**Kick-off: belt-top parcel sorting robot**

The customer runs postal hubs with its own fleets of some 300 robots, and repairs them in its own workshop. It wants a low, driverless floor robot with a short conveyor belt on top. The robot takes one parcel, follows codes on the floor, stops beside a chute and runs the parcel off to the left or right. Plan for 800 a year. This is a middle-priced product. Processes and suppliers are open.

**Work**
- Parcels up to 10 kg and 400 × 400 × 200 mm. They often land off centre.
- 3 m/s laden, and turning on the spot within a 700 mm circle.
- Belt speed of at least 0.8 m/s, either way.
- Four hours' work on one charge.

**Limits**
- At most 560 mm long, 480 mm wide and 250 mm high.
- At most 30 kg without a parcel, so that two people can lift it.

**Floor and hall**
- Level floor with dips and humps of 5 mm, over which it must keep driving.
- Dry and dusty, 5 to 40 °C. Parcels build up static charge, which must drain away.

**Safety**
- When someone hits the stop button or power fails, it must stop from full speed with 10 kg aboard within 2 m, stay put and not tip over.
- It must notice an obstacle ahead in time to stop. Its state must be visible from every side.

**Given: the charging dock**
- Three sprung pins on a head 30 mm wide that floats sideways, one above the other, 14.5 mm apart, the middle one 85 mm above the floor. Plus is at the top, minus at the bottom, and a 24 V pilot between them must connect last. Charging current is 8 A.
- The robot may arrive 15 mm to either side.

**Repair**
- Tyres, belt and battery wear out. The workshop must be able to change them with hand tools.

# The design

**What a 10 kg parcel does to a 25 kg robot**

I plan for 25 kg empty and 35 kg laden. Three cases govern.

- *Stopping.* From 3 m/s in 2 m, with some closing time for the brakes, takes about 2.5 m/s². That is 35 × 2.5 × 0.0625 / 2 = 2.7 N m at each 125 mm wheel.
- *Parcel leaving.* With its centre over the belt's nose, 190 mm out, it rolls the robot with 98 N × 0.19 m = 18.6 N m.
- *A 5 mm dip.* The driven wheels must reach its bottom while the castors stand on its edges.

**Keeping the wheels down without letting the body roll**

Two driven wheels on the centre line turn the robot on the spot. One castor ahead and one behind carry the rest.

| Choice | Options | Outcome |
|---|---|---|
| Undercarriage | Wheels fixed to the body | In a dip the castors carry everything and the wheels spin |
| | Each wheel on its own spring | At 8.7 N/mm, one side sinks 6 mm as a parcel leaves |
| | **Wheels and front castor on one rocker** | Follows the floor, stiff in roll |
| Belt motor | 60 mm gearmotor under the belt | Only 19 mm is free there, so the deck rises to 262 mm |
| | **Motor inside a roller** | Deck stays at 221 mm |
| Belt tracking | Crowned rollers | Weak on a belt wider than its roller spacing |
| | **A guide under each edge** | Tracks in both directions |
| Shell | Injection moulding | A very large tool for 800 a year |
| | Sheet metal | Screens the radio |
| | **Vacuum-formed ABS** | Cheap one-sided mould |

Two 10 mm aluminium arms and a 6 mm steel yoke form the rocker. It pivots 100 mm ahead of the axle and 40 mm above the floor. Rubber pads stop it at ±2.6°. Allowing for the body's own pitch, the wheels follow 5.7 mm with the castors in their worst position.

Two springs under the yoke shift load from the front castor to the wheels. Each gives 5 mm × 8.7 N/mm = 44 N on a level floor. I estimate 154 N on the two wheels together when laden and 132 N when empty. As a parcel leaves, each wheel gains or loses 18.6 / 0.36 = 52 N, so the lighter one keeps 25 N with the parcel midway between front and rear, and about 14 N with it far back.

**Wheel drives that leave room for the camera**

Each wheel has a bought 200 W servo gearmotor with a 5:1 planetary stage, encoder and spring-applied brake.

- *Torque:* 0.64 × 5 gives about 3 N m after losses, against 2.7 needed.
- *Speed:* 3 m/s is 458 rpm at the wheel and 2,290 at the motor, which is rated at 3,000.
- *Bearings:* the wheel overhangs, so 129 N becomes 129 × 38.5 / 8 = 620 N on the outer bearing. Sliding sideways at a friction of 0.7 adds 90 × 62.5 / 8 = 703 N. The bearing's static rating is about 2.5 kN; its life under floor shocks is still to be tested.

The motors lie in line and end 25 mm from the centre. The floor camera's 48 mm ring light stands between them with 1 mm to spare at each side. The camera sits at the turning centre, so a turn does not carry it off a code.

**The belt module**

The belt is 440 mm wide, on 50 mm rollers 326 mm apart. A 400 mm parcel overhangs each nose by 10 mm.

- *Pull:* 2.2 N m / 0.025 m = 88 N. Sliding 10 kg at an assumed friction of 0.3 takes 29 N, and starting it with belt and rollers at 2 m/s² about 25 N more.
- *Speed:* 353 rpm on a 50 mm roller moves the belt at 0.92 m/s.
- *Tension:* the path is 809.1 mm and the loop 807.5, a stretch of 0.2 %. That puts 430 N on each idler bearing.

The idler slides 16 mm inward to release the belt and 5 mm outward to tension it.

**Dock, power and static**

The charge socket is a funnel, about 66 mm wide at the mouth and 32 at its floor, so it captures at least 17 mm to each side. The power contacts stand 7 mm high and the pilot 3 mm, so the pilot connects last.

The battery stores 25.6 V × 12 Ah = 307 Wh, or 4.1 h at an average of 75 W. It lies behind the axle, with most of the electronics ahead of it. The stop button cuts the contactor and brake coils, while logic and radio stay alive. Power cables run through guides beside the battery. Motor leads arch over to the boards, with slack for the rocker.

Static drains from the antistatic belt through the motor roller, bare metal seats and base to a steel chain on the floor. Two ultrasonic sensors with 3 m range look ahead. Four lights wrap the corners.

The stop button's inset and the charge socket are pushed inward in use. Their bond alone must not take that push, because a stop button that gives way may not trip. So a 3 mm steel stay stands 0.5 mm behind each, one on the base and one on the rear castor's bridge. A push of 200 N on the stop button loads its stay with 200 × 59 / 72 = 164 N/mm², under half of the steel's yield strength. Both stays are open at the top, so the shell lifts off past them.

**Pieces and how 800 a year are made**

| Pieces | Material | Process and what it asks |
|---|---|---|
| Shell | ABS | Vacuum-formed from 4 mm sheet; 3° draft, wide bevel |
| Lenses; insets and brackets; charge socket | PC; ABS; PC-ABS V0 | Injection moulded; thin walls, draft |
| Base plate, 5 mm; swing arms | 6061-T6 | Laser-cut, then bored or drilled; one arm serves both sides |
| Rim | 6061-T4 | Flat bar, rolled |
| Pivot blocks, deck legs | 6061-T6 | Sawn bar, drilled in jigs |
| Rails | 6061-T6 | Milled from flat bar, each in one piece with its parcel lip |
| Cross members, camera mast | 6063-T6 | Sawn extrusion |
| Castor yoke, bridge, two stays | S355 | Laser-cut; all but the yoke bent |
| Deck plate, slider bed, battery tray, strap | 5052-H32 | Laser-cut; all but the plate bent |
| End covers | DC01 | Laser-cut and bent |
| Wheels | 6061-T6, TPU | Turned hub, tread injected round it |
| Deck posts, idler tube and caps; idler axle | 6061-T6; C45 | Turned |
| Pivot pins; skids and spring seats; charge contacts | 42CrMo4; acetal; brass C360 | Turned; the pins hardened and ground |
| Boards | FR4 | Etched and assembled |
| Stop pads, battery pad; camera pane; rocker springs | NBR, foam; acrylic; spring steel | Die-cut; laser-cut; coiled |

Gearmotors, motor roller, belt, castors, battery, camera, sensors and switches are bought.

**Building it, and getting back in**

The base takes rim, posts, skids and the stop button's stay, then the two wheel modules on dowels, the springs, yoke and castors, and the charge socket's stay. Camera, boards and battery follow. The shell arrives with its lights, buttons and socket bonded in. Deck plate, conveyor and end covers go on last.

For a new belt, the conveyor comes off, the idler slides in and the front rail is removed. The battery lies under the conveyor, deck plate and a hatch in the shell. A wheel reaches through the base, so the shell, the control board and the castor yoke come off too before the whole wheel module lifts out.

**Check against the brief**

Changes named below are still missing from the model that follows, above all sensors in the parcel lips and stronger rocker springs. Both, proof of the tread's grip and the costing hold up release.

| Target | Verdict |
|---|---|
| 10 kg, 400 × 400 × 200 mm | To be tested: 10 mm overhang at each nose. Belt friction alone would not surely hold the parcel: a stop needs 2.8 / 9.81 = 0.29 of it, and 0.34 with the body leaning 2.6° forward, against the 0.3 assumed. So the front and rear rails rise in lips that slope down to the belt, 24 mm high of the 250 − 221 = 29 mm that the height limit leaves. Rising 24 mm in 8, they hold a parcel up to 24 / 8 = 3 times its weight even without friction. Parcels that land on the lips, and small ones that slide up against them, have to be tried |
| 3 m/s | Met by motor speed |
| 700 mm turning circle | Met by the robot itself, but not yet with every parcel: 603 mm over the rail corners. A 400 mm parcel against a lip stays inside up to √(350² − 223²) − 200 = 70 mm off centre along the belt; one further out must be centred before a turn, which also waits for the sensors in the lips |
| Belt 0.8 m/s | Met: 0.92 |
| Four hours | To be tested: 4.1 h with no reserve. A battery that has lost 3 % of its capacity falls short, so it must be larger, or the average draw lower than 75 W |
| 560 × 480 × 250 mm | Met: 502 × 434.4 × 245, over screw heads and lips |
| 30 kg | To be weighed: estimate 25 kg |
| 5 mm dips and humps | Met with new tyres: 5.7 mm. Once 0.7 mm of the 7.5 mm tread has worn off, the wheels no longer reach the bottom, so the rocker's swing or the castors' height must allow for wear |
| Stop in 2 m and hold | Not met yet: brakes give 2 × 0.62 × 5 / 0.0625 = 99 N, or 2.8 m/s²; 1.6 m plus 0.2 m while they close, still to be tested. But a parcel 175 mm to one side takes 98 × 0.175 / 0.36 = 48 N of one wheel's 77, and at a friction of 0.6 the two then hold only 0.6 × 29 + 50 = 67 N, which makes it about 2.5 m. Sensors in the lips must let the belt centre each parcel before the robot drives off; their kind, their places and the way of their leads to the control board have to be worked out |
| No tipping | Met by calculation: about 21 N m in hand with the parcel 175 mm forward. With it far to one side as well there is less, but the corner skids, 8 mm above the floor, would catch a lean |
| Obstacles | To be tested: 3 m range against 1.8 m, but about 2.5 m as long as parcels are not centred. The way covered while the sensors respond comes on top and has to be worked out |
| State visible all round | Met: four corner lights |
| Dust, 5 to 40 °C, static | To be tested |
| Dock, 15 mm offset | Met: 17 mm |
| Hand-tool repair | Met, but battery and wheels take long |
| Middle price | Not costed: the cost of a robot at 800 a year has to be worked out before release |

These weak spots stay open:

- To act in full, the brakes need a tyre friction of about 0.7 laden and 0.9 empty. On a smoother floor the robot slides further. Stronger rocker springs must put more weight on the wheels, but they add nothing once a parcel far forward has lifted the rear castor, so the tread must also be shown to hold a friction of about 0.6 on a dusty hub floor. Springs sized from that friction lighten the castors, so the lift of the rear one has to be worked out again.
- A heavy parcel far forward lifts the rear castor in an emergency stop, and the body leans forward by up to 2.6°, where the rubber stops end the swing. Either the rocker's pivot must move forward, with springs that make up for the weight this takes off the wheels, or the customer must tell us how far forward heavy parcels can land; I have no answer yet.
- The idler bearings allow little tilt, so the belt must not be set tighter than 0.2 %. That is 0.8 mm of idler travel, or one turn of each jack screw from where the belt lies snug. The axle's tilt in the bearings at that pull has to be worked out.

design.py (build123d, millimetres) builds the pieces and their assembly, and ends with product, the parts list, where each made piece names the folder of its shop programs. Its other words: bodies: what moves as one, the first standing still; joins: how the copies of a body hold; joints: a tree, each at 0 in the pose drawn; stops: copies that meet at the end of a range; couples: gears, screws, belts and cables; rolls: how it runs on the floor; springs: their two ends; cables: drawn only; order: each copy with the way it comes from, and how far; show: about six seconds of the product at work; along: threaded on before the wire is fixed; in_place: wound, tied or threaded where it sits; carries: the load of its use; yearly: how many are made in a year; spec: the ratings, loads, sizes and flows of such a product; drives: what moves each axis; tools: tool points with their payload; unit: two parts of one bought reducer or screw. Part 1 of 4:

FILE: design.py
"""Belt-top parcel sorting robot: a two-wheel base under a cross belt. The front is -y, the belt runs along x."""

import math
from functools import cache

from build123d import *


# Body: a circle with two side flats and two shallow end arcs
BODY_R = 263
BODY_HALF_W = 215
BODY_HALF_L = 250
END_R = 600
CORNER_R = 32
BASE_Z, BASE_T, BASE_LEDGE = 20, 5, 1
EDGE_BREAK = 0.4  # on the cut edges of base and deck plate
FLOOR_Z = BASE_Z + BASE_T
RIM_H, RIM_W, RIM_GAP = 14, 8, 1
SHELL_Z = FLOOR_Z + RIM_H
SHELL_TOP = 139
SHELL_DRAFT = 3
SHELL_WALL = 2.8  # what a 4 mm sheet thins to
BEVEL, BEVEL_R, END_BLEND_R = 20, 10, 8
LEAN = math.tan(math.radians(SHELL_DRAFT))
GLUE = 0.1
BEHIND = SHELL_WALL + GLUE  # from the shell's outside to what is bonded inside it
WINDOW_R, WINDOW_PLAY = 3.5, 0.2
HATCH = (290, 436, 110)  # under the deck: vents the body, and gives way to battery, fuse and plugs

# Lights, insets and ports
LIGHT_H, LIGHT_SIDE_Y, LIGHT_REAR_X = 21, 95, 116
LIGHT_FRONT_X, LIGHT_SLANT = 105, 14
FLANGE_T, FLANGE_LAP, LENS_KEY, LENS_DRAFT = 2, 3.5, 2.5, 1  # bonding flanges
ROOT_R = FLANGE_T / 2  # in the inside corners of lenses and insets
LENS_BOX = 16  # depth of a lens's back wall, on which the LEDs face out
STRIP_H, STRIP_T, STRIP_X, STRIP_Y = 10, 3, 122, 99
INSET_ANGLE, INSET_Z, INSET_W, INSET_H = 35, 87, 66, 38
INSET_WALL, INSET_DRAFT, INSET_R = 2, 1.5, 2.5
BUTTON_X = 17
BUTTON_DEEP, STOP_DEEP = 8, 20  # the stop's head stands 7 proud of the shell, with 16 of finger room at each side
START_D, POWER_D, STOP_D, PANEL_PLAY = 16, 19, 16, 0.2  # panel switches of 16 and 19
STOP_NOTCH = (1.7, 1.7)  # IEC 60947-5-1 key notch, width and depth
PORT_X, PORT_Z, PORT_D = 34, 98, 20
GROMMET_BORE, GROMMET_RIM, GROMMET_LIP, GROMMET_GROOVE = 15, 2.5, 2, 3
BARB = 0.8  # of the push-in bushes
SONAR_D, SONAR_L = 19, 22  # its nose is 0.2 tight in the grommet, its shoulder bedded in silicone

# Charge socket
SOCKET_W, SOCKET_H, SOCKET_Z, SOCKET_WALL = 78, 72, 85, 3
SOCKET_FLOOR_W, SOCKET_FLOOR_H, SOCKET_FLOOR_Y = 32, 56, 213
SOCKET_R, SOCKET_FLOOR_R = 2, SOCKET_WALL / 2  # the funnel's corners, and round its floor
SOCKET_BACK_Y = SOCKET_FLOOR_Y - SOCKET_WALL
SOCKET_LAP = (10, 2)  # its bonding flange, at the sides and at top and bottom
CONTACT_PITCH, CONTACT_STUD, CONTACT_EDGE, RELIEF = 14.5, 15, 1, 1.4
CONTACT_D, CONTACT_L, CONTACT_M = 8, 7, 4
NECK_D, NECK_L, NECK_TIGHT = 5, 2.5, 0.08  # knurled, so that a contact can't turn when its nuts are tightened
PILOT_L = 3  # the pilot is met last and left first
CONTACTS = [(0, SOCKET_Z + k * CONTACT_PITCH) for k in (1, 0, -1)]  # plus, pilot, minus
TAG_HOLE, TAG_D, TAG_T, TAG_NECK, TAG_L, TAG_BARREL, TAG_BARREL_L, TAG_SLEEVE = 4.3, 8, 0.75, 7, 17, 3.3, 4.8, 4.3  # M4 ring terminal

# Shell brackets, rim screws, skids and the earthing drag
SIDE_SCREW_Y, SIDE_SCREW_Z = 100, FLOOR_Z + RIM_H / 2
BRACKET_T, BRACKET_HALF, BRACKET_TOP, BRACKET_EAR, BRACKET_BOSS = 3, 88, 60, 12.6, (12, 8)
INSERT_HOLE, INSERT_KNURL, INSERT_L = 5.6, 6.3, 6  # M4 heat-set insert
RIM_MID_R = BODY_R - RIM_W / 2
RIM_END_SCREW_X = 30
RIM_END_SCREW_Y = BODY_HALF_L - END_R + math.sqrt((END_R - RIM_W / 2) ** 2 - RIM_END_SCREW_X**2)
RIM_SCREWS = [(BODY_HALF_W - RIM_W / 2, 0), *[(x, s * y) for x, y in [(RIM_END_SCREW_X, RIM_END_SCREW_Y), (RIM_MID_R / math.sqrt(2),) * 2] for s in (-1, 1)]]
RIM_THREAD = 8
SKID_XY, SKID_D, SKID_H, SKID_EDGE, SKID_GRIP, SKID_SINK = 160, 24, 12, 3, 5.5, 8.5
DRAG_X, DRAG_SCREW_Y, DRAG_HANG, DRAG_RELIEF = 70, 202, 55, 14  # the middle link's slope, and the room for it in the base
LINK_WIRE, LINK_PITCH, LINK_GAP = 3, 16, 5.4  # DIN 5685-A 3 x 16

# Wheels and their drives
WHEEL_X, WHEEL_D, WHEEL_W = 180, 125, 35
AXLE_Z = WHEEL_D / 2
TYRE_R, HUB_D, HUB_DISH_D, DISH_R, HUB_WEB = 7, 110, 98, 0.8, 22
HUB_HOLES, HUB_HOLE_D, HUB_HOLE_R = 6, 22, 32
HUB_GROOVE, HUB_GROOVE_PITCH = (4, 1.5), 22  # the tread locks into two grooves, and into the knurl between them
WHEEL_SLOT = (41, 114)
SHAFT_D, KEY_W, KEY_L, KEY_SUNK, KEY_ROOM = 14, 5, 16, 3, 2.3  # DIN 6885 key
END_WASHER_D, END_WASHER_T = 22, 4
RATIO = 5  # of the gearmotor: planetary stage, servo motor, spring brake and encoder in one unit
FRAME, FRAME_R, MOTOR_PILOT, MOTOR_PCD = 60, 4, 50, 70
PILOT_BORE, PILOT_H, REDUCER_PCD = 40, 3, 52  # 60 mm planetary gearbox's nose
REDUCER_L, ADAPTER_L, RING_D, GEAR_Z, GEAR_W = 40, 12, 48, -30, 10
SUN_D = RING_D / (RATIO - 1)
SUN_SHANK, MOTOR_SHAFT_L = (8, 12), 8  # the sun's shank is pressed into the motor's shaft
MOTOR_L, MOTOR_FLANGE, STATOR_D, ROTOR_D, STACK_L = 60, 7, 54, 28, 32
BRAKE_D, BRAKE_L, BRAKE_DISC, BRAKE_DISC_Z, BRAKE_AIR = 52, 15, (38, 2), -3, 0.1
ENCODER_D, ENCODER_L, GLAND_D, GLAND_TOP, MOTOR_GLAND_Z = 48, 11, 10, 35, -53
B6001, B6903 = (12, 28, 8), (17, 30, 7)  # ball bearings: bore, outside, width

# Suspension: both swing arms and the front castor's yoke are one rocker. The body stands on its two pivots and on the rear castor,
# so nothing gives sideways when a parcel leaves. Two springs under the yoke press the wheels down.
ARM_X, ARM_T, ARM_SWING = 151, 10, 2.6
PIVOT_Y, PIVOT_Z = -100, 40
ARM_HUB_R, ARM_TAIL_H, ARM_SHOULDER, ARM_CORNER_R = 32, 12, 25, 2
PAD_D, PAD_T, PAD_Y = 16, 3, (66, -143)  # the rubber stops, behind the pivot and ahead of it
ARM_TAIL, ARM_NOSE = PAD_Y[0] + PAD_D / 2 + 1, PAD_Y[1] - PAD_D / 2 - 1
ARM_MID = ARM_X + ARM_T / 2
SPRING_X, SPRING_D, SPRING_WIRE, SPRING_COILS, SPRING_FREE = 68, 15, 2, 8.5, 37  # 8.7 N/mm: 44 N each on a level floor, 16 and 71 at the stops
SEAT_D, SEAT_T, SEAT_SPIGOT, SEAT_H, SEAT_LEAD = 18, 2, 10.4, 7, 1  # the springs' seats
PIN_D, PIN_PLAY, PIN_TIGHT, PIN_COLLAR, PIN_END = 10, 0.03, 0.04, (15, 2), 1.5
CLIP_GROOVE, CLIP_SLOT, CLIP_T, CLIP_PLAY = 9.6, 1.1, 1, 0.2  # DIN 471 clips
BUSH_D, BUSH_L, BUSH_FLANGE, BUSH_WALL = 12, 7, 18, 1
BLOCK_T, BLOCK_H, BLOCK_ENDS, BLOCK_THREAD = 15, 30, (-13, 40), 13  # the pivot block, along y from the pivot
BLOCK_SCREW_Y, BLOCK_DOWEL_Y = (12, 32), (-9, 22)
DOWEL_D, DOWEL_L = 4, 10
DOWEL_SLOT, DOWEL_SLOT_DEEP = (DOWEL_D + 1, DOWEL_D + 0.03), 7  # one dowel of each pair locates, the other stands in a slot and only clocks
BLOCK_IN = PIN_COLLAR[1] + CLIP_PLAY + BUSH_WALL + BLOCK_T / 2  # from the arm to the block's middle
BLOCK_X = ARM_X - BLOCK_IN
CLIP_IN = BLOCK_IN + BLOCK_T / 2 + BUSH_WALL + CLIP_PLAY + CLIP_SLOT / 2
PIN_IN, PIN_OUT = CLIP_IN + CLIP_SLOT / 2 + PIN_END, ARM_T - 0.5
YOKE_T, YOKE_W, YOKE_MID, YOKE_KNEE, YOKE_HALF, YOKE_R = 6, 42, 56, 141, 164, 6
YOKE_Y, YOKE_SCREW_PITCH, YOKE_THREAD = ARM_NOSE + YOKE_W / 2, 22, 12

# Castors
CASTOR_Y, CASTOR_HOLE = 170, 110
CASTOR_D, CASTOR_W, CASTOR_TREAD, CASTOR_H, CASTOR_TRAIL = 50, 48, 16.5, 61, 19
CASTOR_STEM, CASTOR_COLLAR, CASTOR_PIN = (10, 15), 3, 8
BRIDGE_T, BRIDGE_R, BRIDGE_W, BRIDGE_HALF, BRIDGE_END, BRIDGE_SCREW = 3, 6, 56, 56.5, 82, (73.5, 18)
BRIDGE_TOP = CASTOR_H + BRIDGE_T
SPRING_Z = FLOOR_Z + SEAT_T
SPRING_L = CASTOR_H - SEAT_T - SPRING_Z

# Battery
BATTERY_L, BATTERY_W, BATTERY_H, BATTERY_Y = 220, 76, 96, 76
TRAY_T, TRAY_HALF, TRAY_H, TRAY_PLAY = 3, 135, 28, 0.5
STRAP_W, STRAP_PLAY, STRAP_SCREW = 44, 0.5, (127, 13)
FOAM_T, FOAM_GAP, FOAM_L, FOAM_W, FOAM_R = 6, 4, 180, 40, 3
BATTERY_Z = FLOOR_Z + TRAY_T
STRAP_X = BATTERY_L / 2 + STRAP_PLAY + TRAY_T / 2
TERMINAL_Z, TERMINAL_L, TERMINAL_X = 104, 8, {"plus": -98, "minus": -74, "data": 90}
GUIDE_ROOM, GUIDE_WALL, GUIDE_W, GUIDE_Z = (18, 20), 1.5, 12, 112  # cable guides
LEAD_CLIP, LEAD_CLIP_Y, LEAD_CLIP_Z = ((3.5, 8), 1, 10), 45, 70  # they keep the lights' leads off the tyres

# Floor camera
EYE_HOLE = (64, 56)
PANE_T, PANE_SPACER, PANE_PLAY = 2, (6, 3.2, 3), 0.5  # the pane covers the LEDs; the lens stands through it, and sees no mirror image of them
MAST_W, MAST_Y, MAST_T, MAST_ARM_Z, MAST_ARM_T, MAST_REACH, MAST_R = 48, -37, 10, 106, 6, 25, 3
MAST_SCREW_X, MAST_DOWEL_X, MAST_THREAD = 8, 18, 10
CAMERA_W, CAMERA_H, CAMERA_SCREWS, CAMERA_LENS = 29, 22, 20, (14, 14)
RING_W, RING_HOLE, RING_SCREW_XY, RING_DROP = 48, 18, 19.5, 25

# Boards: size, screw pattern, and each connector's kind, place and turn. Sockets of one kind have one pin-out, so no plug fits where it does harm.
BOARD_T, BOARD_R, BOARD_HOLE, LOW_STANDOFF, HIGH_STANDOFF, STANDOFF_AF, STUD_L = 1.6, 2, 3.2, 8, 60, 5.5, 6
DRIVE_SIZE, DRIVE_SCREWS = (64, 76), (56, 68)
POWER_SIZE, POWER_SCREWS = (116, 68), (108, 60)
CONTROL_SIZE, CONTROL_SCREWS = (104, 78), (96, 70)
DRIVE_PLUGS = {"motor": ("MR30", 0, 33, 0), "supply": ("XT30", -27.5, 22, 90), "encoder": ("XH8", -9, -33, 0), "bus": ("XH4", 14, -33, 0)}
POWER_PLUGS = {"battery": ("XT60", -36, 26, 180), "feed": ("VH4", -17.5, 28.5, 0), "charge": ("VH3", -1.5, 28.5, 0), "right": ("XT30", -52, 0, 90), "left": ("XT30", 52, 1, 90),
               "belt": ("XT30", 52, 17, 90), "resistor": ("VH2", 52, -15, 90), "right brake": ("XH3", -53, -15, 90), "left brake": ("XH3", 39, 29, 0),
               "panel": ("XH6", 24, -29, 0), "control": ("XH10", -4, -29, 0)}
CONTROL_PLUGS = {"power": ("XH10", 1.5, 34, 0), "right": ("XH4", -36, 34, 0), "camera": ("XH5", -21, 34, 0), "left": ("XH4", 23, 34, 0), "belt": ("XH4", 37, 34, 0),
                 "ring": ("XH2", -29, 22, 0), "battery": ("XH4", 26, 22, 0), "left lights": ("XH2", 47, -8, 90), "right lights": ("XH2", -47, -8, 90),
                 "left sonar": ("PH4", 28, -18, 0), "right sonar": ("PH4", -28, -18, 0), "buttons": ("PH5", -32, -30, 0)}
JST = {"PH": (2, 3.9, 4.5, 8), "XH": (2.5, 4.9, 5.8, 10), "VH": (3.96, 3.9, 8.5, 16.5)}  # pitch, length beyond the pins, width, height with the plug
PLUG_SIZES = {"XT60": (15.5, 8.2, 24), "XT30": (10.2, 5.2, 18), "MR30": (13, 5.2, 18),  # socket with its plug
              **{f"{series}{poles}": (pitch * (poles - 1) + ends, wide, high) for series, (pitch, ends, wide, high) in JST.items() for poles in range(2, 11)}}
PLUG_PINS = {"XT60": (2, 7.2, 4.5), "XT30": (2, 5, 2.7), "MR30": (3, 3.5, 1.9), **{f"VH{poles}": (poles, JST["VH"][0], 1.7) for poles in (2, 3, 4)}}  # the heavy pins: count, pitch, hole
PIN_TAIL = 3
LOW_BOARD_Z = FLOOR_Z + LOW_STANDOFF
DRIVE_AT = {"left": Location((93, -78, LOW_BOARD_Z)), "right": Location((-93, -78, LOW_BOARD_Z)), "belt": Location((122, 158, LOW_BOARD_Z), (0, 0, 90))}
POWER_AT = Location((0, -80, LOW_BOARD_Z))
CONTROL_AT = Location((0, -CASTOR_Y, FLOOR_Z + HIGH_STANDOFF))
RING_AT = Location((0, 0, MAST_ARM_Z - RING_DROP), (0, 180, 0))
RING_LEAD = (0, -20)

# Switchgear: place, body, the spacing of its two screws, and its terminals
FUSE_XY, FUSE_BODY, FUSE_SCREWS, FUSE_STUDS = (-121, 145), (46, 36, 16), 58, [(15, 0), (-15, 9), (-15, -9)]  # in, 40 A and 10 A
CONTACTOR_XY, CONTACTOR_BODY, CONTACTOR_SCREWS, CONTACTOR_STUDS = (-114, 183), (36, 30, 40), 48, [(-9, 0), (9, 0)]
RESISTOR_XY, RESISTOR_BODY, RESISTOR_FOOT, RESISTOR_TAGS = (121, -174), (49, 14.2, 15), (9.3, 28, 2.5), 72  # the 50 W aluminium housing
RESISTOR_HOLES = [(s * 39.7 / 2, s * 21.4 / 2) for s in (1, -1)]
FOOT_T, LUG_D, LUG_H = 3, 9, 9

# Stays: the stop button and the charge socket are pushed inward in use, so one stands close behind each. Both are open at the top, where the shell lifts off.
STAY_T, STAY_GAP = FOOT_T, 0.5
STOP_STAY_W, STOP_STAY_END, STOP_STAY_TOP, STOP_STAY_SLOT, STOP_STAY_SCREW = 48, -252, INSET_Z + 9, (25, 26, 3), (15, -246)  # before it is turned to the inset
STOP_STAY_Y = STOP_DEEP + INSET_WALL + STAY_GAP + STAY_T / 2 - BODY_R + (INSET_Z - SHELL_Z) * LEAN
SOCKET_STAY_W, SOCKET_STAY_END, SOCKET_STAY_TOP, SOCKET_STAY_SLOT, SOCKET_STAY_SCREW = 40, 183, SOCKET_Z + 20, (12, 26, 2), (14, 190)
SOCKET_STAY_Y = SOCKET_BACK_Y - STAY_GAP - STAY_T / 2

# Deck
ROLLER_X, ROLLER_Z, ROLLER_D = 163, 194, 50
BELT_W, BELT_T = 440, 2
VEE_W, VEE_TIP, VEE_H, VEE_PLAY = 6, 4, 4, 0.5  # a K6 guide under each edge of the belt runs past the ends of rollers and bed
ROLLER_L, ROLLER_EDGE = 424, 1
VEE_Y = ROLLER_L / 2 + VEE_PLAY + VEE_W / 2
NOSE_R = ROLLER_D / 2 + BELT_T
DECK_TOP = ROLLER_Z + NOSE_R
RAIL_Y, RAIL_T, RAIL_EDGE = 222, 12, 0.5
LIP_H, LIP_SLOPE, LIP_EDGE, LIP_ENDS = 24, (1, 9), 1, ((175, 0), (145, 60), (-145, 60))  # the rails' lips keep the parcel aboard; their ends slant
RAIL_MID = RAIL_Y + RAIL_T / 2
RAIL_SCREW_Z, RAIL_POCKET, RAIL_POCKET_X, RAIL_POCKET_R = 12, (180, 40, 7), 5, 8
GROOVE_W, GROOVE_END, LEAD_WINDOW, LEAD_WINDOW_X = 7, 154, (34, 18), 72  # the motor roller's leads leave inside the belt's loop, behind a cross member and through the rail
SINK_D, SINK_DEEP = 9.5, 5.5
TAKE_UP = (16, 5)  # idler travel in and out; fully in, the belt's guide passes over both rollers with 5 of slack
JACK_SEAT, JACK_SINK, SET_LEAD = 19, 9, 9  # the screws in the noses
AXLE_D, AXLE_MID_D, AXLE_FLAT, AXLE_PLAY, END_FLOAT = 12, 16, 1, 0.01, 0.2  # the fixed inner rings slide on, g6
AXLE_HALF = RAIL_Y + RAIL_T - 0.5
MEMBER_X, MEMBER_W, MEMBER_VOID, MEMBER_THREAD = (128, -96), 12, (6, 12), 16  # at the idler, member and bed stand back for its travel
BED_T, BED_ENDS, BED_LIP_L, BED_LIP, BED_SCREW_PITCH, BED_THREAD = 2.5, (-130, 144), 9, 15, 180, 6  # its lips lead the belt on and off
MEMBER_TOP, MEMBER_H = ROLLER_D / 2 - BED_T, 42
MEMBER_RELIEF = (RAIL_Y - ROLLER_L / 2, VEE_H + 1 - BED_T)  # the belt's guides pass here
TUBE_WALL = 3
PLUG_D, PLUG_L, PLUG_BORE, PLUG_TIGHT, PLUG_LEAD, SEAT_TIGHT = 45, 14, 24, 0.08, 1, 0.02  # idler end caps, with an N7 seat for a C3 bearing
SPACER_D, SPACER_BORE, SPACER_L = 16, 12.2, RAIL_Y - ROLLER_L / 2 - END_FLOAT
BEARING_Y = ROLLER_L / 2 - B6001[2]
ROLLER_EXIT_Y = (ROLLER_L / 2 + RAIL_Y) / 2  # the side exit in its hollow axle
ROLLER_WALL, ROLLER_STATOR, ROLLER_MAGNET_T = 1.5, (36, 120), 5
PLATE_Z, PLATE_T, PLATE_HALF_W, PLATE_CORNER_Y = 144, 4, 193, 170
PLATE_TOP = PLATE_Z + PLATE_T
POST_X, POST_Y, POST_D, POST_HOLE, POST_THREAD = 175, 127, 16, 19, 14
DUCT_XY, DUCT_D, DUCT_BORE = (-45, 198), 25, 19  # the roller cable's way down, wide enough for its plug
DECK_PLUG, DECK_PLUG_Y, DECK_CLIP = (26, 15, 10), 235, (1, 12)  # the deck is unplugged behind the rear cover
COVER_W, COVER_T, COVER_GAP = 244, 1, 0.3
COVER_EDGE = 0.2  # its cut edges are brushed
LEG_W, LEG_T, LEG_H, LEG_SCREW_X, LEG_THREAD, COVER_SCREW_Z = 25, 10, 66, 7, 10, (170, 194)
LEG_X = COVER_W / 2 - COVER_T - LEG_W / 2
LEG_Y = RAIL_Y + RAIL_T + LEG_T / 2

# Screws and nuts: those that clamp metal to metal, and the jack and set screws, are set with medium thread locker
LEAD_IN = 0.5
CLEAR = {3: 3.4, 4: 4.5, 5: 5.5, 6: 6.6, 10: 11}
PITCH = {3: 0.5, 4: 0.7, 5: 0.8, 6: 1, 10: 1.5}
CAP_HEAD = {3: (5.5, 2.5), 4: (7, 3), 5: (8.5, 4), 6: (10, 5)}  # ISO 4762: head, key
BUTTON_HEAD = {3: (5.7, 1.65, 2), 4: (7.6, 2.2, 2.5), 5: (9.5, 2.75, 3), 6: (10.5, 3.3, 4)}  # ISO 7380: head, height, key
NUT = {4: (7, 3.2), 10: (16, 8.4)}  # ISO 4032: flats, height
SUNK_HEAD = 2.24  # ISO 10642: head over thread
WASHER = {4: (9, 4.3, 0.8), 6: (12, 6.4, 1.6)}  # ISO 7089: outside, bore, thickness
HEX_HEAD = {6: (10, 4)}  # ISO 4017: flats, height

SIDES = (1, -1)
UP, DOWN = (Align.CENTER, Align.CENTER, Align.MIN), (Align.CENTER, Align.CENTER, Align.MAX)


def grid(w, h, x=0, y=0):
    """The corners of a rectangle about x, y."""
    return [(x + i * w / 2, y + j * h / 2) for i in SIDES for j in SIDES]


def pair(spacing, x=0, y=0):
    return [(x + i * spacing / 2, y) for i in SIDES]


def on_board(at, points):
    return [tuple((at * Pos(*p)).position)[:2] for p in points]


def facing(at, way):
    """A place whose z points that way."""
    return Plane(origin=at, z_dir=way).location


POSTS = grid(2 * POST_X, 2 * POST_Y)
SKIDS = grid(2 * SKID_XY, 2 * SKID_XY)
BASE_RIM_SCREWS = [(s * x, y) for s in SIDES for x, y in RIM_SCREWS]
BLOCK_SCREWS = [p for y in BLOCK_SCREW_Y for p in pair(2 * BLOCK_X, 0, PIVOT_Y + y)]
PADS = [(s * ARM_MID, y) for s in SIDES for y in PAD_Y]
SPRINGS = pair(2 * SPRING_X, 0, -CASTOR_Y)
YOKE_SCREWS = grid(2 * ARM_MID, YOKE_SCREW_PITCH, 0, YOKE_Y)
MAST_SCREWS = pair(2 * MAST_SCREW_X, 0, MAST_Y)
DOWELS = [*[p for y in BLOCK_DOWEL_Y for p in pair(2 * BLOCK_X, 0, PIVOT_Y + y)], *pair(2 * MAST_DOWEL_X, 0, MAST_Y)]
BRIDGE_SCREWS = grid(2 * BRIDGE_SCREW[0], 2 * BRIDGE_SCREW[1], 0, CASTOR_Y)
STRAP_SCREWS = grid(2 * STRAP_SCREW[0], 2 * STRAP_SCREW[1], 0, BATTERY_Y)
STOP_STAY_SCREWS = pair(2 * STOP_STAY_SCREW[0], 0, STOP_STAY_SCREW[1])
SOCKET_STAY_SCREWS = pair(2 * SOCKET_STAY_SCREW[0], 0, SOCKET_STAY_SCREW[1])
GEAR_SCREWS = [*pair(FUSE_SCREWS, *FUSE_XY), *pair(CONTACTOR_SCREWS, *CONTACTOR_XY), *on_board(Rot(0, 0, INSET_ANGLE), STOP_STAY_SCREWS)]
RESISTOR_SCREWS = on_board(Pos(*RESISTOR_XY), RESISTOR_HOLES)
LOW_STANDOFFS = [*[p for at in DRIVE_AT.values() for p in on_board(at, grid(*DRIVE_SCREWS))], *on_board(POWER_AT, grid(*POWER_SCREWS))]
HIGH_STANDOFFS = on_board(CONTROL_AT, grid(*CONTROL_SCREWS))
RING_SCREWS = grid(2 * RING_SCREW_XY, 2 * RING_SCREW_XY)
BASE_HOLES = {CLEAR[3]: BASE_RIM_SCREWS, CLEAR[4]: MAST_SCREWS, CLEAR[6]: [*POSTS, *BLOCK_SCREWS]}
BASE_THREADS = {3: [*LOW_STANDOFFS, *HIGH_STANDOFFS, *RESISTOR_SCREWS], 4: [*SKIDS, *SPRINGS, *STRAP_SCREWS, *GEAR_SCREWS], 5: [*BRIDGE_SCREWS, (DRAG_X, DRAG_SCREW_Y)]}
LEGS = grid(2 * LEG_X, 2 * LEG_Y)
LEG_SCREWS = [p for x, y in LEGS for p in pair(2 * LEG_SCREW_X, x, y)]
MEMBER_SCREWS = [(x, s * RAIL_SCREW_Z) for x in MEMBER_X for s in SIDES]
RAIL_SCREWS = grid(2 * LEG_X, 2 * RAIL_SCREW_Z)
BED_SCREWS = [(x, k * BED_SCREW_PITCH) for x in MEMBER_X for k in (-1, 0, 1)]
DRAG_EYE_Y = DRAG_SCREW_Y + LINK_PITCH + (LINK_WIRE - LINK_GAP) / 2  # where the second link hangs in the first

# Middle lines of the bent pieces
STOP_STAY_LINE = [(STOP_STAY_END, FLOOR_Z + STAY_T / 2), (STOP_STAY_Y, FLOOR_Z + STAY_T / 2), (STOP_STAY_Y, STOP_STAY_TOP)]
SOCKET_STAY_LINE = [(SOCKET_STAY_END, BRIDGE_TOP + STAY_T / 2), (SOCKET_STAY_Y, BRIDGE_TOP + STAY_T / 2), (SOCKET_STAY_Y, SOCKET_STAY_TOP)]
BRIDGE_LINE = [(s * x, z) for s in (-1, 1) for x, z in [(BRIDGE_END, FLOOR_Z + BRIDGE_T / 2), (BRIDGE_HALF, FLOOR_Z + BRIDGE_T / 2), (BRIDGE_HALF, CASTOR_H + BRIDGE_T / 2)][::-s]]
TRAY_LINE = [(s * (BATTERY_W / 2 + TRAY_PLAY + TRAY_T / 2), z) for s in (-1, 1) for z in (TRAY_H, TRAY_T / 2)[::-s]]
STRAP_LINE = [(s * x, z) for s in (-1, 1) for x, z in [(TRAY_HALF, TRAY_T / 2), (STRAP_X, TRAY_T / 2), (STRAP_X, BATTERY_H + FOAM_GAP + TRAY_T / 2)][::-s]]
BED_LINE = [(end - s * (BED_LIP_L - out), BED_T / 2 - out * math.tan(math.radians(BED_LIP))) for s, end in zip((-1, 1), BED_ENDS) for out in (BED_LIP_L, 0)[::-s]]


def bent(line, thickness, radius, plane):
    """The section of a strip that is bent along its middle line, with that inner radius."""
    with BuildSketch(plane) as section:
        with BuildLine():
            FilletPolyline(*line, radius=radius + thickness / 2)
        trace(line_width=thickness)
    return section.sketch


def outline(inset=0.0):
    """The body's plan at the rim."""
    with BuildSketch() as plan:
        Circle(BODY_R - inset)
        Rectangle(2 * (BODY_HALF_W - inset), 2 * BODY_R, mode=Mode.INTERSECT)
        for s in SIDES:
            with Locations((0, s * (BODY_HALF_L - END_R))):
                Circle(END_R - inset, mode=Mode.INTERSECT)
        fillet(plan.vertices(), CORNER_R - inset)
    return plan.sketch


def cone(radius, inset, low, high, y=0.0):
    """A drum that leans in like the shell's wall."""
    r = radius - inset - (low - SHELL_Z) * LEAN
    with BuildPart() as drum:
        with Locations((0, y, low)):
            Cone(r, r - (high - low) * LEAN, high - low, align=UP)
    return drum.part


def round_with_flats(inset):
    with BuildSketch() as plan:
        Circle(BODY_R - inset)
        Rectangle(2 * (BODY_HALF_W - inset), 2 * BODY_R, mode=Mode.INTERSECT)
        fillet(plan.vertices(), CORNER_R - inset)
    return plan.sketch


@cache
def walled(inset, low, high):
    """All that lies within the shell's round wall and side flats, moved in by inset."""
    with BuildPart() as room:
        with BuildSketch(Plane.XY.offset(low)):
            add(round_with_flats(inset + (low - SHELL_Z) * LEAN))
        extrude(amount=high - low, taper=SHELL_DRAFT)
    return room.part


@cache
def backed(inset, low, high):
    """The same, but leaning out, as the lenses' back walls do."""
    with BuildPart() as room:
        with BuildSketch(Plane.XY.offset(high).reverse()):
            add(round_with_flats(inset - (high - SHELL_Z) * LEAN))
        extrude(amount=high - low, taper=SHELL_DRAFT)
    return room.part


@cache
def skin(inset=0.0, low=SHELL_Z):
    """The body's outer shape, or with an inset the room inside the shell."""
    with BuildPart() as body:
        add(walled(inset, low, SHELL_TOP - inset))
        chamfer(body.edges().group_by(Axis.Z)[-1], BEVEL - 0.6 * inset)
        fillet(body.edges().filter_by(lambda e: e.bounding_box().size.Z < 0.01 and e.center().Z > SHELL_Z + 1), BEVEL_R - inset)
        for s in SIDES:
            add(cone(END_R, inset, low, SHELL_TOP + 1, s * (BODY_HALF_L - END_R)), mode=Mode.INTERSECT)
        ends = body.faces().filter_by(GeomType.CONE).filter_by(lambda f: abs(f.bounding_box().center().X) < 1 and f.bounding_box().size.Z > 2 * BEVEL)
        fillet(ends.edges().filter_by(lambda e: e.bounding_box().max.Z > low + 1), END_BLEND_R - inset)
    return body.part


def light_window(front, play=0.0, draft=0.0, high=LIGHT_H):
    """What a light takes out of the corner at +x: front or rear."""
    way, lean = -1 if front else 1, high * math.tan(math.radians(draft))
    foot = (LIGHT_FRONT_X if front else LIGHT_REAR_X) + play
    head = foot + (LIGHT_SLANT * high / LIGHT_H if front else lean)
    with BuildPart() as window:
        with BuildSketch(Plane.XZ) as seen:
            Polygon((foot, SHELL_Z), (BODY_R, SHELL_Z), (BODY_R, SHELL_Z + high - play), (head, SHELL_Z + high - play), align=None)
            if front:
                fillet(seen.vertices().group_by(Axis.Y)[-1].sort_by(Axis.X)[0], WINDOW_R)
        extrude(amount=-way * BODY_R)
        split(bisect_by=Plane((0, way * (LIGHT_SIDE_Y + play), SHELL_Z), z_dir=(0, way * high, -lean)))
    return window.part


def inset_plane(depth):
    """Square to an inset that faces -y, that far inside the shell's surface."""
    return Plane((0, depth - BODY_R + (INSET_Z - SHELL_Z) * LEAN, INSET_Z), x_dir=(1, 0, 0), z_dir=(0, -1, 0))


def port_at(side):
    """Where a sonar port meets the front, square to the wall."""
    r = END_R - (PORT_Z - SHELL_Z) * LEAN
    ahead = math.sqrt(r**2 - PORT_X**2)
    return facing((side * PORT_X, END_R - BODY_HALF_L - ahead, PORT_Z), (side * PORT_X, -ahead, r * LEAN))


# The shell and what is bonded into it


def make_shell():
    with BuildPart() as shell:
        add(skin())
        add(skin(SHELL_WALL, FLOOR_Z), mode=Mode.SUBTRACT)
        for front in (True, False):
            add([light_window(front), mirror(light_window(front), Plane.YZ, mode=Mode.PRIVATE)], mode=Mode.SUBTRACT)
        with BuildSketch(*[Plane(Rot(0, 0, s * INSET_ANGLE) * inset_plane(BEVEL).location) for s in SIDES]):
            RectangleRounded(INSET_W, INSET_H, WINDOW_R)
        extrude(amount=2 * BEVEL, mode=Mode.SUBTRACT)
        with BuildSketch(Plane.XZ):
            with Locations(*pair(2 * PORT_X, 0, PORT_Z)):
                Circle(PORT_D / 2)
        extrude(amount=BODY_R, mode=Mode.SUBTRACT)
        with BuildSketch(Plane.XZ):
            with Locations((0, SOCKET_Z)):
                RectangleRounded(SOCKET_W, SOCKET_H, WINDOW_R)
        extrude(amount=-BODY_R, mode=Mode.SUBTRACT)
        with BuildSketch(Plane.XY.offset(SHELL_TOP)):
            with Locations(*POSTS):
                Circle(POST_HOLE / 2)
            RectangleRounded(*HATCH)
        extrude(amount=2 * SHELL_WALL, both=True, mode=Mode.SUBTRACT)
    return shell.part


LENS_STEP_Z = SHELL_Z + LIGHT_H - LENS_KEY
LENS_TOP = SHELL_Z + LIGHT_H + FLANGE_LAP


@cache
def lens_room():
    """The channel between the lenses' faces and their back walls."""
    with BuildPart() as room:
        add(walled(BEHIND, FLOOR_Z, LENS_STEP_Z))
        fillet(room.edges().group_by(Axis.Z)[-1], ROOT_R)
        add(walled(BEHIND + FLANGE_T, FLOOR_Z, LENS_TOP - FLANGE_T))
        add(backed(LENS_BOX, BASE_Z, LENS_TOP), mode=Mode.SUBTRACT)
        fillet(room.edges().group_by(Axis.Z)[-1], ROOT_R)
    return room.part


@cache
def lens_back():
    """The outside of the lenses' roofs and back walls, all round the body."""
    with BuildPart() as ring:
        add(walled(BEHIND, SHELL_Z, LENS_TOP))
        add(backed(LENS_BOX + FLANGE_T, FLOOR_Z, INSET_Z), mode=Mode.SUBTRACT)
        fillet(ring.faces().sort_by(Axis.Z)[-1].inner_wires()[0].edges(), ROOT_R + FLANGE_T)
    return ring.part


@cache
def lens(front):
    with BuildPart() as box:  # flange, roof and back wall
        add(lens_back())
        add(light_window(front, WINDOW_PLAY, LENS_DRAFT, LENS_TOP - SHELL_Z + WINDOW_PLAY), mode=Mode.INTERSECT)
    with BuildPart() as pane:
        add(walled(0, SHELL_Z, LENS_TOP))
        add(light_window(front, WINDOW_PLAY, LENS_DRAFT), mode=Mode.INTERSECT)
        add(box.part)
        add(lens_room(), mode=Mode.SUBTRACT)
        add(backed(LENS_BOX + FLANGE_T, FLOOR_Z, INSET_Z), mode=Mode.SUBTRACT)
    return pane.part


def mirrored(piece):
    with BuildPart() as other:
        add(piece)
        mirror(about=Plane.YZ, mode=Mode.REPLACE)
    return other.part


def make_front_left_lens():
    return lens(True)


def make_front_right_lens():
    return mirrored(lens(True))


def make_rear_left_lens():
    return lens(False)


def make_rear_right_lens():
    return mirrored(lens(False))


STRIP_Z = SHELL_Z + LIGHT_H / 2


def make_light_strip():
    low, high = STRIP_Z - STRIP_H / 2, STRIP_Z + STRIP_H / 2
    with BuildPart() as strip:
        add(backed(LENS_BOX - GLUE - STRIP_T, low, high))
        with Locations((STRIP_X, STRIP_Y, STRIP_Z)):
            Box(BODY_R, BODY_R, LIGHT_H, align=(Align.MIN, Align.MIN, Align.CENTER), mode=Mode.INTERSECT)
        add(backed(LENS_BOX - GLUE, FLOOR_Z, LENS_TOP), mode=Mode.SUBTRACT)
    return strip.part


def make_other_light_strip():
    return mirrored(make_light_strip())


def inset_taper(depth, wall):
    """The inset's cup from in front of the shell to that depth: its outside, or with a wall its pocket."""
    shrink = 1.5 * WINDOW_PLAY + wall
    with BuildPart() as taper:
        with BuildSketch(inset_plane(-2)):
            RectangleRounded(INSET_W - 2 * shrink, INSET_H - 2 * shrink, INSET_R + INSET_WALL - wall)
        extrude(amount=-depth - 2, taper=INSET_DRAFT)
        fillet(taper.faces().sort_by(Axis.Y)[-1].edges(), ROOT_R + INSET_WALL - wall)
    return taper.part


def flange_root(piece):
    """The edges where a cup leaves the back of its flange, which is the largest face that follows the shell."""
    return piece.faces().filter_by(GeomType.CONE).filter_by(lambda f: f.inner_wires()).sort_by(SortBy.AREA)[-1].inner_wires()[0].edges()


def inset(depth, holes):
    with BuildPart() as flange:
        with BuildSketch(inset_plane(0)):
            RectangleRounded(INSET_W + 2 * FLANGE_LAP, INSET_H + 2 * FLANGE_LAP, WINDOW_R + FLANGE_LAP)
        extrude(amount=-BEVEL)
        add(cone(BODY_R, BEHIND, SHELL_Z, SHELL_TOP), mode=Mode.INTERSECT)
        add(cone(BODY_R, BEHIND + FLANGE_T, SHELL_Z, SHELL_TOP), mode=Mode.SUBTRACT)
    with BuildPart() as cup:
        with BuildSketch(inset_plane(-1.5)):  # this part stands in the shell's window
            RectangleRounded(INSET_W - 2 * WINDOW_PLAY, INSET_H - 2 * WINDOW_PLAY, WINDOW_R)
        extrude(amount=-BEVEL)
        add(cone(BODY_R, BEHIND + FLANGE_T / 2, SHELL_Z, SHELL_TOP), mode=Mode.SUBTRACT)
        add(flange.part)
        add(inset_taper(depth + INSET_WALL, 0))
        fillet(flange_root(cup), ROOT_R / 2)  # more would sink the rim
        add(inset_taper(depth, INSET_WALL), mode=Mode.SUBTRACT)
        add(cone(BODY_R, 0, SHELL_Z, SHELL_TOP), mode=Mode.INTERSECT)
        with Locations(inset_plane(depth)):
            for x, d in holes:
                with Locations((x, 0)):
                    Hole((d + PANEL_PLAY) / 2, INSET_WALL)
    return cup.part


def make_button_inset():
    return inset(BUTTON_DEEP, [(-BUTTON_X, START_D), (BUTTON_X, POWER_D)])


def make_stop_inset():
    with BuildPart() as cup:
        add(inset(STOP_DEEP, [(0, STOP_D)]))
        with BuildSketch(inset_plane(STOP_DEEP)):  # keeps the switch from turning
            Rectangle(STOP_NOTCH[0], (STOP_D + PANEL_PLAY) / 2 + STOP_NOTCH[1], align=(Align.CENTER, Align.MIN))
        extrude(amount=-INSET_WALL, mode=Mode.SUBTRACT)
    return cup.part


def inner_wall(z):
    return BODY_HALF_W - BEHIND - (z - SHELL_Z) * LEAN


BRACKET_X, BRACKET_DRAFT = BODY_HALF_W - RIM_W, 0.2
BRACKET_LINE = [(BRACKET_X, SIDE_SCREW_Z - BRACKET_EAR / 2), (BRACKET_X, SHELL_Z + BRACKET_DRAFT), (inner_wall(SHELL_Z), SHELL_Z + 2 * BRACKET_DRAFT), (inner_wall(BRACKET_TOP), BRACKET_TOP)]
BRACKET_FACE = Plane((BRACKET_X, 0, SIDE_SCREW_Z), x_dir=(0, 1, 0), z_dir=(1, 0, 0))


def insert_holes():
    with BuildPart() as holes:
        with BuildSketch(BRACKET_FACE):
            with Locations(*pair(2 * SIDE_SCREW_Y)):
                Circle(INSERT_HOLE / 2 + 0.02)
        extrude(amount=-BRACKET_BOSS[1], taper=0.6)
    return holes.part


def make_shell_bracket():
    low, step = BRACKET_LINE[0][1], SHELL_Z + BRACKET_T
    with BuildPart() as bracket:
        with BuildSketch(Plane.XZ):
            Polygon(*BRACKET_LINE, (inner_wall(BRACKET_TOP) - BRACKET_T, BRACKET_TOP), (inner_wall(step) - BRACKET_T, step + BRACKET_DRAFT),
                    (BRACKET_X - BRACKET_T, step), (BRACKET_X - BRACKET_T, low), align=None)
        extrude(amount=BRACKET_HALF, both=True)
        with BuildSketch():  # draft on the ends
            Polygon(*[(x, s * y) for s in SIDES for x, y in [(BODY_HALF_W, BRACKET_HALF), (BRACKET_X - RIM_W, BRACKET_HALF - 2 * BRACKET_DRAFT)][::s]], align=None)
        extrude(amount=2 * BRACKET_TOP, both=True, mode=Mode.INTERSECT)
        with BuildSketch(BRACKET_FACE):
            SlotCenterToCenter(2 * SIDE_SCREW_Y, BRACKET_EAR)
        extrude(amount=-BRACKET_T)
        with BuildSketch(BRACKET_FACE):
            with Locations(*pair(2 * SIDE_SCREW_Y)):
                Circle(BRACKET_BOSS[0] / 2)
        extrude(amount=-BRACKET_BOSS[1], taper=1)
        add(insert_holes(), mode=Mode.SUBTRACT)
    return bracket.part


def funnel(wall):
    """The charge socket's hollow, or with its wall the outside."""
    mouth = BODY_HALF_L - wall
    rim = 2 * (wall - SOCKET_WALL - 1) - wall
    with BuildPart() as taper:
        for y, w, h in (SOCKET_FLOOR_Y - wall, SOCKET_FLOOR_W + wall, SOCKET_FLOOR_H + 2 * wall), (mouth, SOCKET_W + rim + wall, SOCKET_H + rim + wall):
            with BuildSketch(Plane.XZ.offset(-y)), Locations((0, SOCKET_Z)):
                RectangleRounded(w, h, SOCKET_R + wall)
        loft(ruled=True)
        fillet(taper.faces().sort_by(Axis.Y)[0].edges(), SOCKET_FLOOR_R + wall)
    return taper.part


def rear_cone(inset):
    return cone(END_R, inset, SHELL_Z, SHELL_TOP, BODY_HALF_L - END_R)


def make_charge_socket():
    with BuildPart() as flange:
        with BuildSketch(Plane.XZ.offset(-SOCKET_FLOOR_Y)), Locations((0, SOCKET_Z)):
            RectangleRounded(SOCKET_W + 2 * SOCKET_LAP[0], SOCKET_H + 2 * SOCKET_LAP[1], WINDOW_R)
        extrude(amount=SOCKET_FLOOR_Y - BODY_R)
        add(rear_cone(BEHIND), mode=Mode.INTERSECT)
    with BuildPart() as socket:
        with BuildSketch(Plane.XZ.offset(-SOCKET_FLOOR_Y)), Locations((0, SOCKET_Z)):
            RectangleRounded(SOCKET_W - 2 * WINDOW_PLAY, SOCKET_H - 2 * WINDOW_PLAY, WINDOW_R)
        extrude(amount=SOCKET_FLOOR_Y - BODY_R)
        add(flange.part)
        add(rear_cone(BEHIND + FLANGE_T), mode=Mode.SUBTRACT)
        add(funnel(SOCKET_WALL))
        fillet(flange_root(socket), SOCKET_FLOOR_R)
        add(rear_cone(0), mode=Mode.INTERSECT)
        add(funnel(0), mode=Mode.SUBTRACT)
        with Locations(Plane.XZ.offset(-SOCKET_BACK_Y)), Locations(*CONTACTS):
            Hole((NECK_D - NECK_TIGHT) / 2, SOCKET_WALL)
    return socket.part


def contact(d, length, thread):
    with BuildPart() as pin:
        Cylinder(d / 2, length, align=UP)
        chamfer(pin.edges().sort_by(Axis.Z)[-1], CONTACT_EDGE)
        Cylinder(thread / 2, CONTACT_STUD, align=DOWN)
        chamfer(pin.edges().sort_by(Axis.Z)[0], LEAD_IN)
        Cylinder(NECK_D / 2, NECK_L, align=DOWN)
        with Locations((0, 0, -NECK_L - PITCH[thread])):  # thread relief
            Cylinder(thread / 2, 2 * PITCH[thread], mode=Mode.SUBTRACT)
            Cylinder((thread - RELIEF * PITCH[thread]) / 2, 2 * PITCH[thread])
    return pin.part


def make_charge_contact():
    return contact(CONTACT_D, CONTACT_L, CONTACT_M)


def make_pilot_contact():
    return contact(CONTACT_D, PILOT_L, CONTACT_M)


# The chassis


def base_plan():
    with BuildSketch() as plan:
        add(outline(-BASE_LEDGE))
        with Locations(*pair(2 * WHEEL_X)):
            RectangleRounded(*WHEEL_SLOT, BASE_T, mode=Mode.SUBTRACT)
        with Locations((0, CASTOR_Y), (0, -CASTOR_Y)):
            Circle(CASTOR_HOLE / 2, mode=Mode.SUBTRACT)
        RectangleRounded(*EYE_HOLE, BASE_T, mode=Mode.SUBTRACT)
        with Locations((DRAG_X, DRAG_EYE_Y)):
            Circle(DRAG_RELIEF / 2, mode=Mode.SUBTRACT)
        with Locations(*BASE_HOLES[CLEAR[6]]):
            Circle(CLEAR[6] / 2, mode=Mode.SUBTRACT)
    return plan.sketch


def open_wires(face):
    """A plate's outline, and the openings that no screw fills."""
    return [face.outer_wire(), *face.inner_wires().filter_by(lambda w: w.bounding_box().size.X > CLEAR[10])]


def open_edges(plate):
    """The edges of those wires, on the plate's top and underside."""
    faces = plate.faces().sort_by(Axis.Z)
    return [edge for face in (faces[0], faces[-1]) for wire in open_wires(face) for edge in wire.edges()]


def make_base_plate():
    with BuildPart() as base:
        extrude(base_plan(), BASE_T)
        chamfer(open_edges(base), EDGE_BREAK)
        for d, places in [(CLEAR[3], BASE_HOLES[CLEAR[3]]), (CLEAR[4], BASE_HOLES[CLEAR[4]]), *BASE_THREADS.items()]:
            with Locations(*places):
                Hole(d / 2)
        with Locations(*[facing((x, y, z), (0, 0, way)) for x, y in DOWELS for z, way in ((0, -1), (BASE_T, 1))]):
            CounterSinkHole(DOWEL_D / 2, DOWEL_D / 2 + EDGE_BREAK, BASE_T / 2, 90)
    return base.part


def make_rim():
    with BuildPart() as rim:
        with BuildSketch():
            add(outline())
            add(outline(RIM_W), mode=Mode.SUBTRACT)
            split(bisect_by=Plane.YZ.offset(RIM_GAP / 2))
        extrude(amount=RIM_H)
        with Locations(*RIM_SCREWS):
            Cylinder(3 / 2, RIM_THREAD + 3 * PITCH[3], align=UP, mode=Mode.SUBTRACT)
        with Locations(Plane.YZ.offset(BODY_HALF_W)), Locations(*pair(2 * SIDE_SCREW_Y, 0, RIM_H / 2)):
            Hole(CLEAR[4] / 2, RIM_W)
    return rim.part


def dowel_hole():
    """Reamed as deep as the dowel is long, with the drill's point."""
    with BuildPart() as hole:
        Cylinder(DOWEL_D / 2, DOWEL_L, align=UP)
        with Locations((0, 0, DOWEL_L)):
            Cone(DOWEL_D / 2, 0, 0.3 * DOWEL_D, align=UP)
    return hole.part


def tapped(d, thread):
    """How deep a blind hole is drilled for that much thread."""
    return thread + 3 * PITCH[d]


POST_H = PLATE_Z - FLOOR_Z


def make_deck_post():
    with BuildPart() as post:
        Cylinder(POST_D / 2, POST_H, align=UP)
        chamfer(post.edges().filter_by(GeomType.CIRCLE), LEAD_IN)
        with Locations((0, 0, 0), (0, 0, POST_H)):
            Hole(6 / 2, tapped(6, POST_THREAD))
    return post.part


def make_skid():
    with BuildPart() as skid:
        Cylinder(SKID_D / 2, SKID_H, align=UP)
        chamfer(skid.edges().sort_by(Axis.Z)[-1], SKID_EDGE)
        with Locations((0, 0, SKID_H)):
            CounterBoreHole(CLEAR[4] / 2, SKID_SINK / 2, SKID_H - SKID_GRIP)
    return skid.part


def make_castor_bridge():
    with BuildPart() as bridge:
        extrude(bent(BRIDGE_LINE, BRIDGE_T, BRIDGE_R, Plane.XZ), BRIDGE_W / 2, both=True)
        with Locations((0, 0, BRIDGE_TOP)):
            Hole(CLEAR[CASTOR_STEM[0]] / 2)
            with Locations(*[(x, y - CASTOR_Y) for x, y in SOCKET_STAY_SCREWS]):
                Hole(3 / 2)
            with GridLocations(2 * BRIDGE_SCREW[0], 2 * BRIDGE_SCREW[1], 2, 2):
                Hole(CLEAR[5] / 2)
    return bridge.part


def yoke_plan():
    middle = [(-YOKE_HALF, YOKE_Y), (-YOKE_KNEE, YOKE_Y), (-YOKE_MID, -CASTOR_Y)]
    middle += [(-x, y) for x, y in middle[::-1]]
    with BuildSketch() as plan:
        Polygon(*[(x, y - s * YOKE_W / 2) for s in SIDES for x, y in middle[::s]], align=None)
        fillet(plan.vertices().filter_by(lambda v: abs(v.X) < ARM_X), YOKE_R)
        fillet(plan.vertices().filter_by(lambda v: abs(v.X) > ARM_X), ARM_CORNER_R)
        with Locations((0, -CASTOR_Y)):
            Circle(CLEAR[CASTOR_STEM[0]] / 2, mode=Mode.SUBTRACT)
    return plan.sketch


def make_castor_yoke():
    with BuildPart() as yoke:
        extrude(yoke_plan(), YOKE_T)
        with Locations(*YOKE_SCREWS):
            Hole(CLEAR[5] / 2)
        with Locations(*SPRINGS):
            Hole(4 / 2)
    return yoke.part


def make_stop_stay():
    """It faces -y, like the insets before they are turned."""
    with BuildPart() as stay:
        extrude(bent(STOP_STAY_LINE, STAY_T, STAY_T, Plane.YZ), STOP_STAY_W / 2, both=True)
        with BuildSketch(Plane.XZ), Locations((0, INSET_Z)):  # the switch comes down into this
            RectangleRounded(*STOP_STAY_SLOT)
        extrude(amount=BODY_R, mode=Mode.SUBTRACT)
        with Locations(*STOP_STAY_SCREWS):
            Hole(CLEAR[4] / 2)
    return stay.part


def make_socket_stay():
    with BuildPart() as stay:
        extrude(bent(SOCKET_STAY_LINE, STAY_T, STAY_T, Plane.YZ), SOCKET_STAY_W / 2, both=True)
        with BuildSketch(), Locations((0, SOCKET_STAY_Y)):  # the contacts' nuts come down into this
            RectangleRounded(*SOCKET_STAY_SLOT)
        extrude(amount=SHELL_TOP, mode=Mode.SUBTRACT)
        with Locations((0, 0, BRIDGE_TOP)), Locations(*SOCKET_STAY_SCREWS):
            Hole(CLEAR[3] / 2)
    return stay.part


def make_battery_tray():
    with BuildPart() as tray:
        extrude(bent(TRAY_LINE, TRAY_T, TRAY_T, Plane.YZ), TRAY_HALF, both=True)
        with GridLocations(2 * STRAP_SCREW[0], 2 * STRAP_SCREW[1], 2, 2):
            Hole(CLEAR[4] / 2)
    return tray.part


def make_battery_strap():
    with BuildPart() as strap:
        extrude(bent(STRAP_LINE, TRAY_T, TRAY_T, Plane.XZ), STRAP_W / 2, both=True)
        with GridLocations(2 * STRAP_SCREW[0], 2 * STRAP_SCREW[1], 2, 2):
            Hole(CLEAR[4] / 2)
    return strap.part


def make_battery_pad():
    with BuildPart() as pad:
        with BuildSketch():
            RectangleRounded(FOAM_L, FOAM_W, FOAM_R)
        extrude(amount=FOAM_T)
    return pad.part


def mast_section():
    back, front, top = MAST_Y + MAST_T / 2, MAST_Y - MAST_T / 2, MAST_ARM_Z + MAST_ARM_T
    with BuildSketch() as section:
        Polygon((front, FLOOR_Z), (back, FLOOR_Z), (back, MAST_ARM_Z), (MAST_REACH, MAST_ARM_Z), (MAST_REACH, top), (front, top), align=None)
        fillet(section.vertices().filter_by(lambda v: v.X < 0 and v.Y > FLOOR_Z + 1), MAST_R)
    return section.sketch

def make_camera_mast():
    with BuildPart() as mast:
        extrude(Plane.YZ * mast_section(), MAST_W / 2, both=True)
        with Locations((0, 0, FLOOR_Z)):
            with Locations(*MAST_SCREWS):
                Hole(4 / 2, tapped(4, MAST_THREAD))
            with Locations((MAST_DOWEL_X, MAST_Y)):
                add(dowel_hole(), mode=Mode.SUBTRACT)
        with BuildSketch(Plane.XY.offset(FLOOR_Z)), Locations((-MAST_DOWEL_X, MAST_Y)):
            SlotOverall(*DOWEL_SLOT)
        extrude(amount=DOWEL_SLOT_DEEP, mode=Mode.SUBTRACT)
        with GridLocations(CAMERA_SCREWS, CAMERA_SCREWS, 2, 2):
            Hole(CLEAR[3] / 2)
        with Locations(*RING_SCREWS):
            Hole(3 / 2)
    return mast.part


def make_camera_pane():
    with BuildPart() as pane:
        with BuildSketch():
            RectangleRounded(RING_W, RING_W, BOARD_R)
            Circle((CAMERA_LENS[0] + PANE_PLAY) / 2, mode=Mode.SUBTRACT)
            with Locations(*RING_SCREWS):
                Circle(CLEAR[3] / 2, mode=Mode.SUBTRACT)
        extrude(amount=PANE_T)
    return pane.part


# Suspension and wheels; the drive's pieces have the axle as z, from the reducer's face outward


def make_pivot_block():
    with BuildPart() as block:
        with Locations((0, BLOCK_ENDS[0])):
            Box(BLOCK_T, BLOCK_ENDS[1] - BLOCK_ENDS[0], BLOCK_H, align=(Align.CENTER, Align.MIN, Align.MIN))
        for s in SIDES:
            with Locations(facing((s * BLOCK_T / 2, 0, PIVOT_Z - FLOOR_Z), (s, 0, 0))):
                CounterSinkHole(BUSH_D / 2, BUSH_D / 2 + LEAD_IN, BLOCK_T / 2, 90)
        with Locations(*[(0, y) for y in BLOCK_SCREW_Y]):
            Hole(6 / 2, tapped(6, BLOCK_THREAD))
        with Locations((0, BLOCK_DOWEL_Y[0])):
            add(dowel_hole(), mode=Mode.SUBTRACT)
        with BuildSketch(), Locations((0, BLOCK_DOWEL_Y[1])):
            SlotOverall(*DOWEL_SLOT, rotation=90)
        extrude(amount=DOWEL_SLOT_DEEP, mode=Mode.SUBTRACT)
    return block.part


def make_pivot_pin():  # pressed into the arm up to its collar
    with BuildPart() as pin:
        Cylinder((PIN_D + PIN_TIGHT) / 2, PIN_OUT, align=UP)
        Cylinder((PIN_D - PIN_PLAY) / 2, PIN_IN, align=DOWN)
        ends = pin.edges().filter_by(GeomType.CIRCLE).sort_by(Axis.Z)
        chamfer([ends[0], ends[-1]], LEAD_IN)
        Cylinder(PIN_COLLAR[0] / 2, PIN_COLLAR[1], align=DOWN)
        fillet([face.inner_wires()[0].edge() for face in pin.faces().filter_by(Plane.XY) if face.inner_wires()], LEAD_IN)
        with Locations((0, 0, -CLIP_IN)):
            Cylinder(PIN_D / 2, CLIP_SLOT, mode=Mode.SUBTRACT)
            Cylinder(CLIP_GROOVE / 2, CLIP_SLOT)
    return pin.part


ARM_PIVOT = (PIVOT_Y, PIVOT_Z - AXLE_Z)
ARM_SEAT = CASTOR_H - AXLE_Z  # the yoke lies here


def arm_outline():
    """Seen from the left, about the axle. The underside rises both ways from the pivot, so that it meets the pads flat."""
    under = lambda y, up=0: (y, FLOOR_Z + PAD_T + abs(y - PIVOT_Y) * math.tan(math.radians(ARM_SWING)) + up - AXLE_Z)
    ahead, behind = [(ARM_HUB_R * math.sin(math.radians(a)), ARM_HUB_R * math.cos(math.radians(a))) for a in (-ARM_SHOULDER, 2 * ARM_SHOULDER)]
    with BuildSketch() as plan:
        with BuildLine():
            Polyline(ahead, (ARM_NOSE + YOKE_W + ARM_T, ARM_SEAT), (ARM_NOSE, ARM_SEAT), under(ARM_NOSE), under(PIVOT_Y), under(ARM_TAIL), under(ARM_TAIL, ARM_TAIL_H), behind)
            RadiusArc(ahead, behind, ARM_HUB_R)
        make_face()
        fillet([*plan.vertices().group_by(Axis.X)[0], *plan.vertices().group_by(Axis.X)[-1]], ARM_CORNER_R)
    return plan.sketch


def make_swing_arm():  # alike from both sides, so that it serves left and right
    with BuildPart() as arm:
        extrude(arm_outline(), ARM_T / 2, both=True)
        for s in SIDES:
            for (x, y), d in ((0, 0), PILOT_BORE), (ARM_PIVOT, PIN_D):
                with Locations(facing((x, y, s * ARM_T / 2), (0, 0, s))):
                    CounterSinkHole(d / 2, d / 2 + LEAD_IN, ARM_T / 2, 90)
        with PolarLocations(REDUCER_PCD / 2, 4, 45):
            Hole(CLEAR[5] / 2)
        with Locations(*[facing((x, ARM_SEAT, 0), (0, 1, 0)) for x, _ in pair(YOKE_SCREW_PITCH, YOKE_Y)]):
            Hole(5 / 2, tapped(5, YOKE_THREAD))
    return arm.part


def sleeve(outside, bore, length):
    with BuildPart() as ring:
        Cylinder(outside / 2, length, align=UP)
        Hole(bore / 2)
    return ring.part


def make_stop_pad():
    with BuildPart() as pad:
        Cylinder(PAD_D / 2, PAD_T, align=UP)
    return pad.part


def make_rocker_spring():
    return sleeve(SPRING_D, SPRING_D - 2 * SPRING_WIRE, SPRING_L)


def make_spring_seat():
    with BuildPart() as seat:
        Cylinder(SEAT_D / 2, SEAT_T, align=UP)
        Cylinder(SEAT_SPIGOT / 2, SEAT_H, align=UP)
        chamfer(seat.edges().sort_by(Axis.Z)[-1], SEAT_LEAD)
        Hole(CLEAR[4] / 2)
    return seat.part


WHEEL_OUT = WHEEL_X - ARM_X
SHAFT_SHOULDER = WHEEL_OUT - HUB_WEB / 2
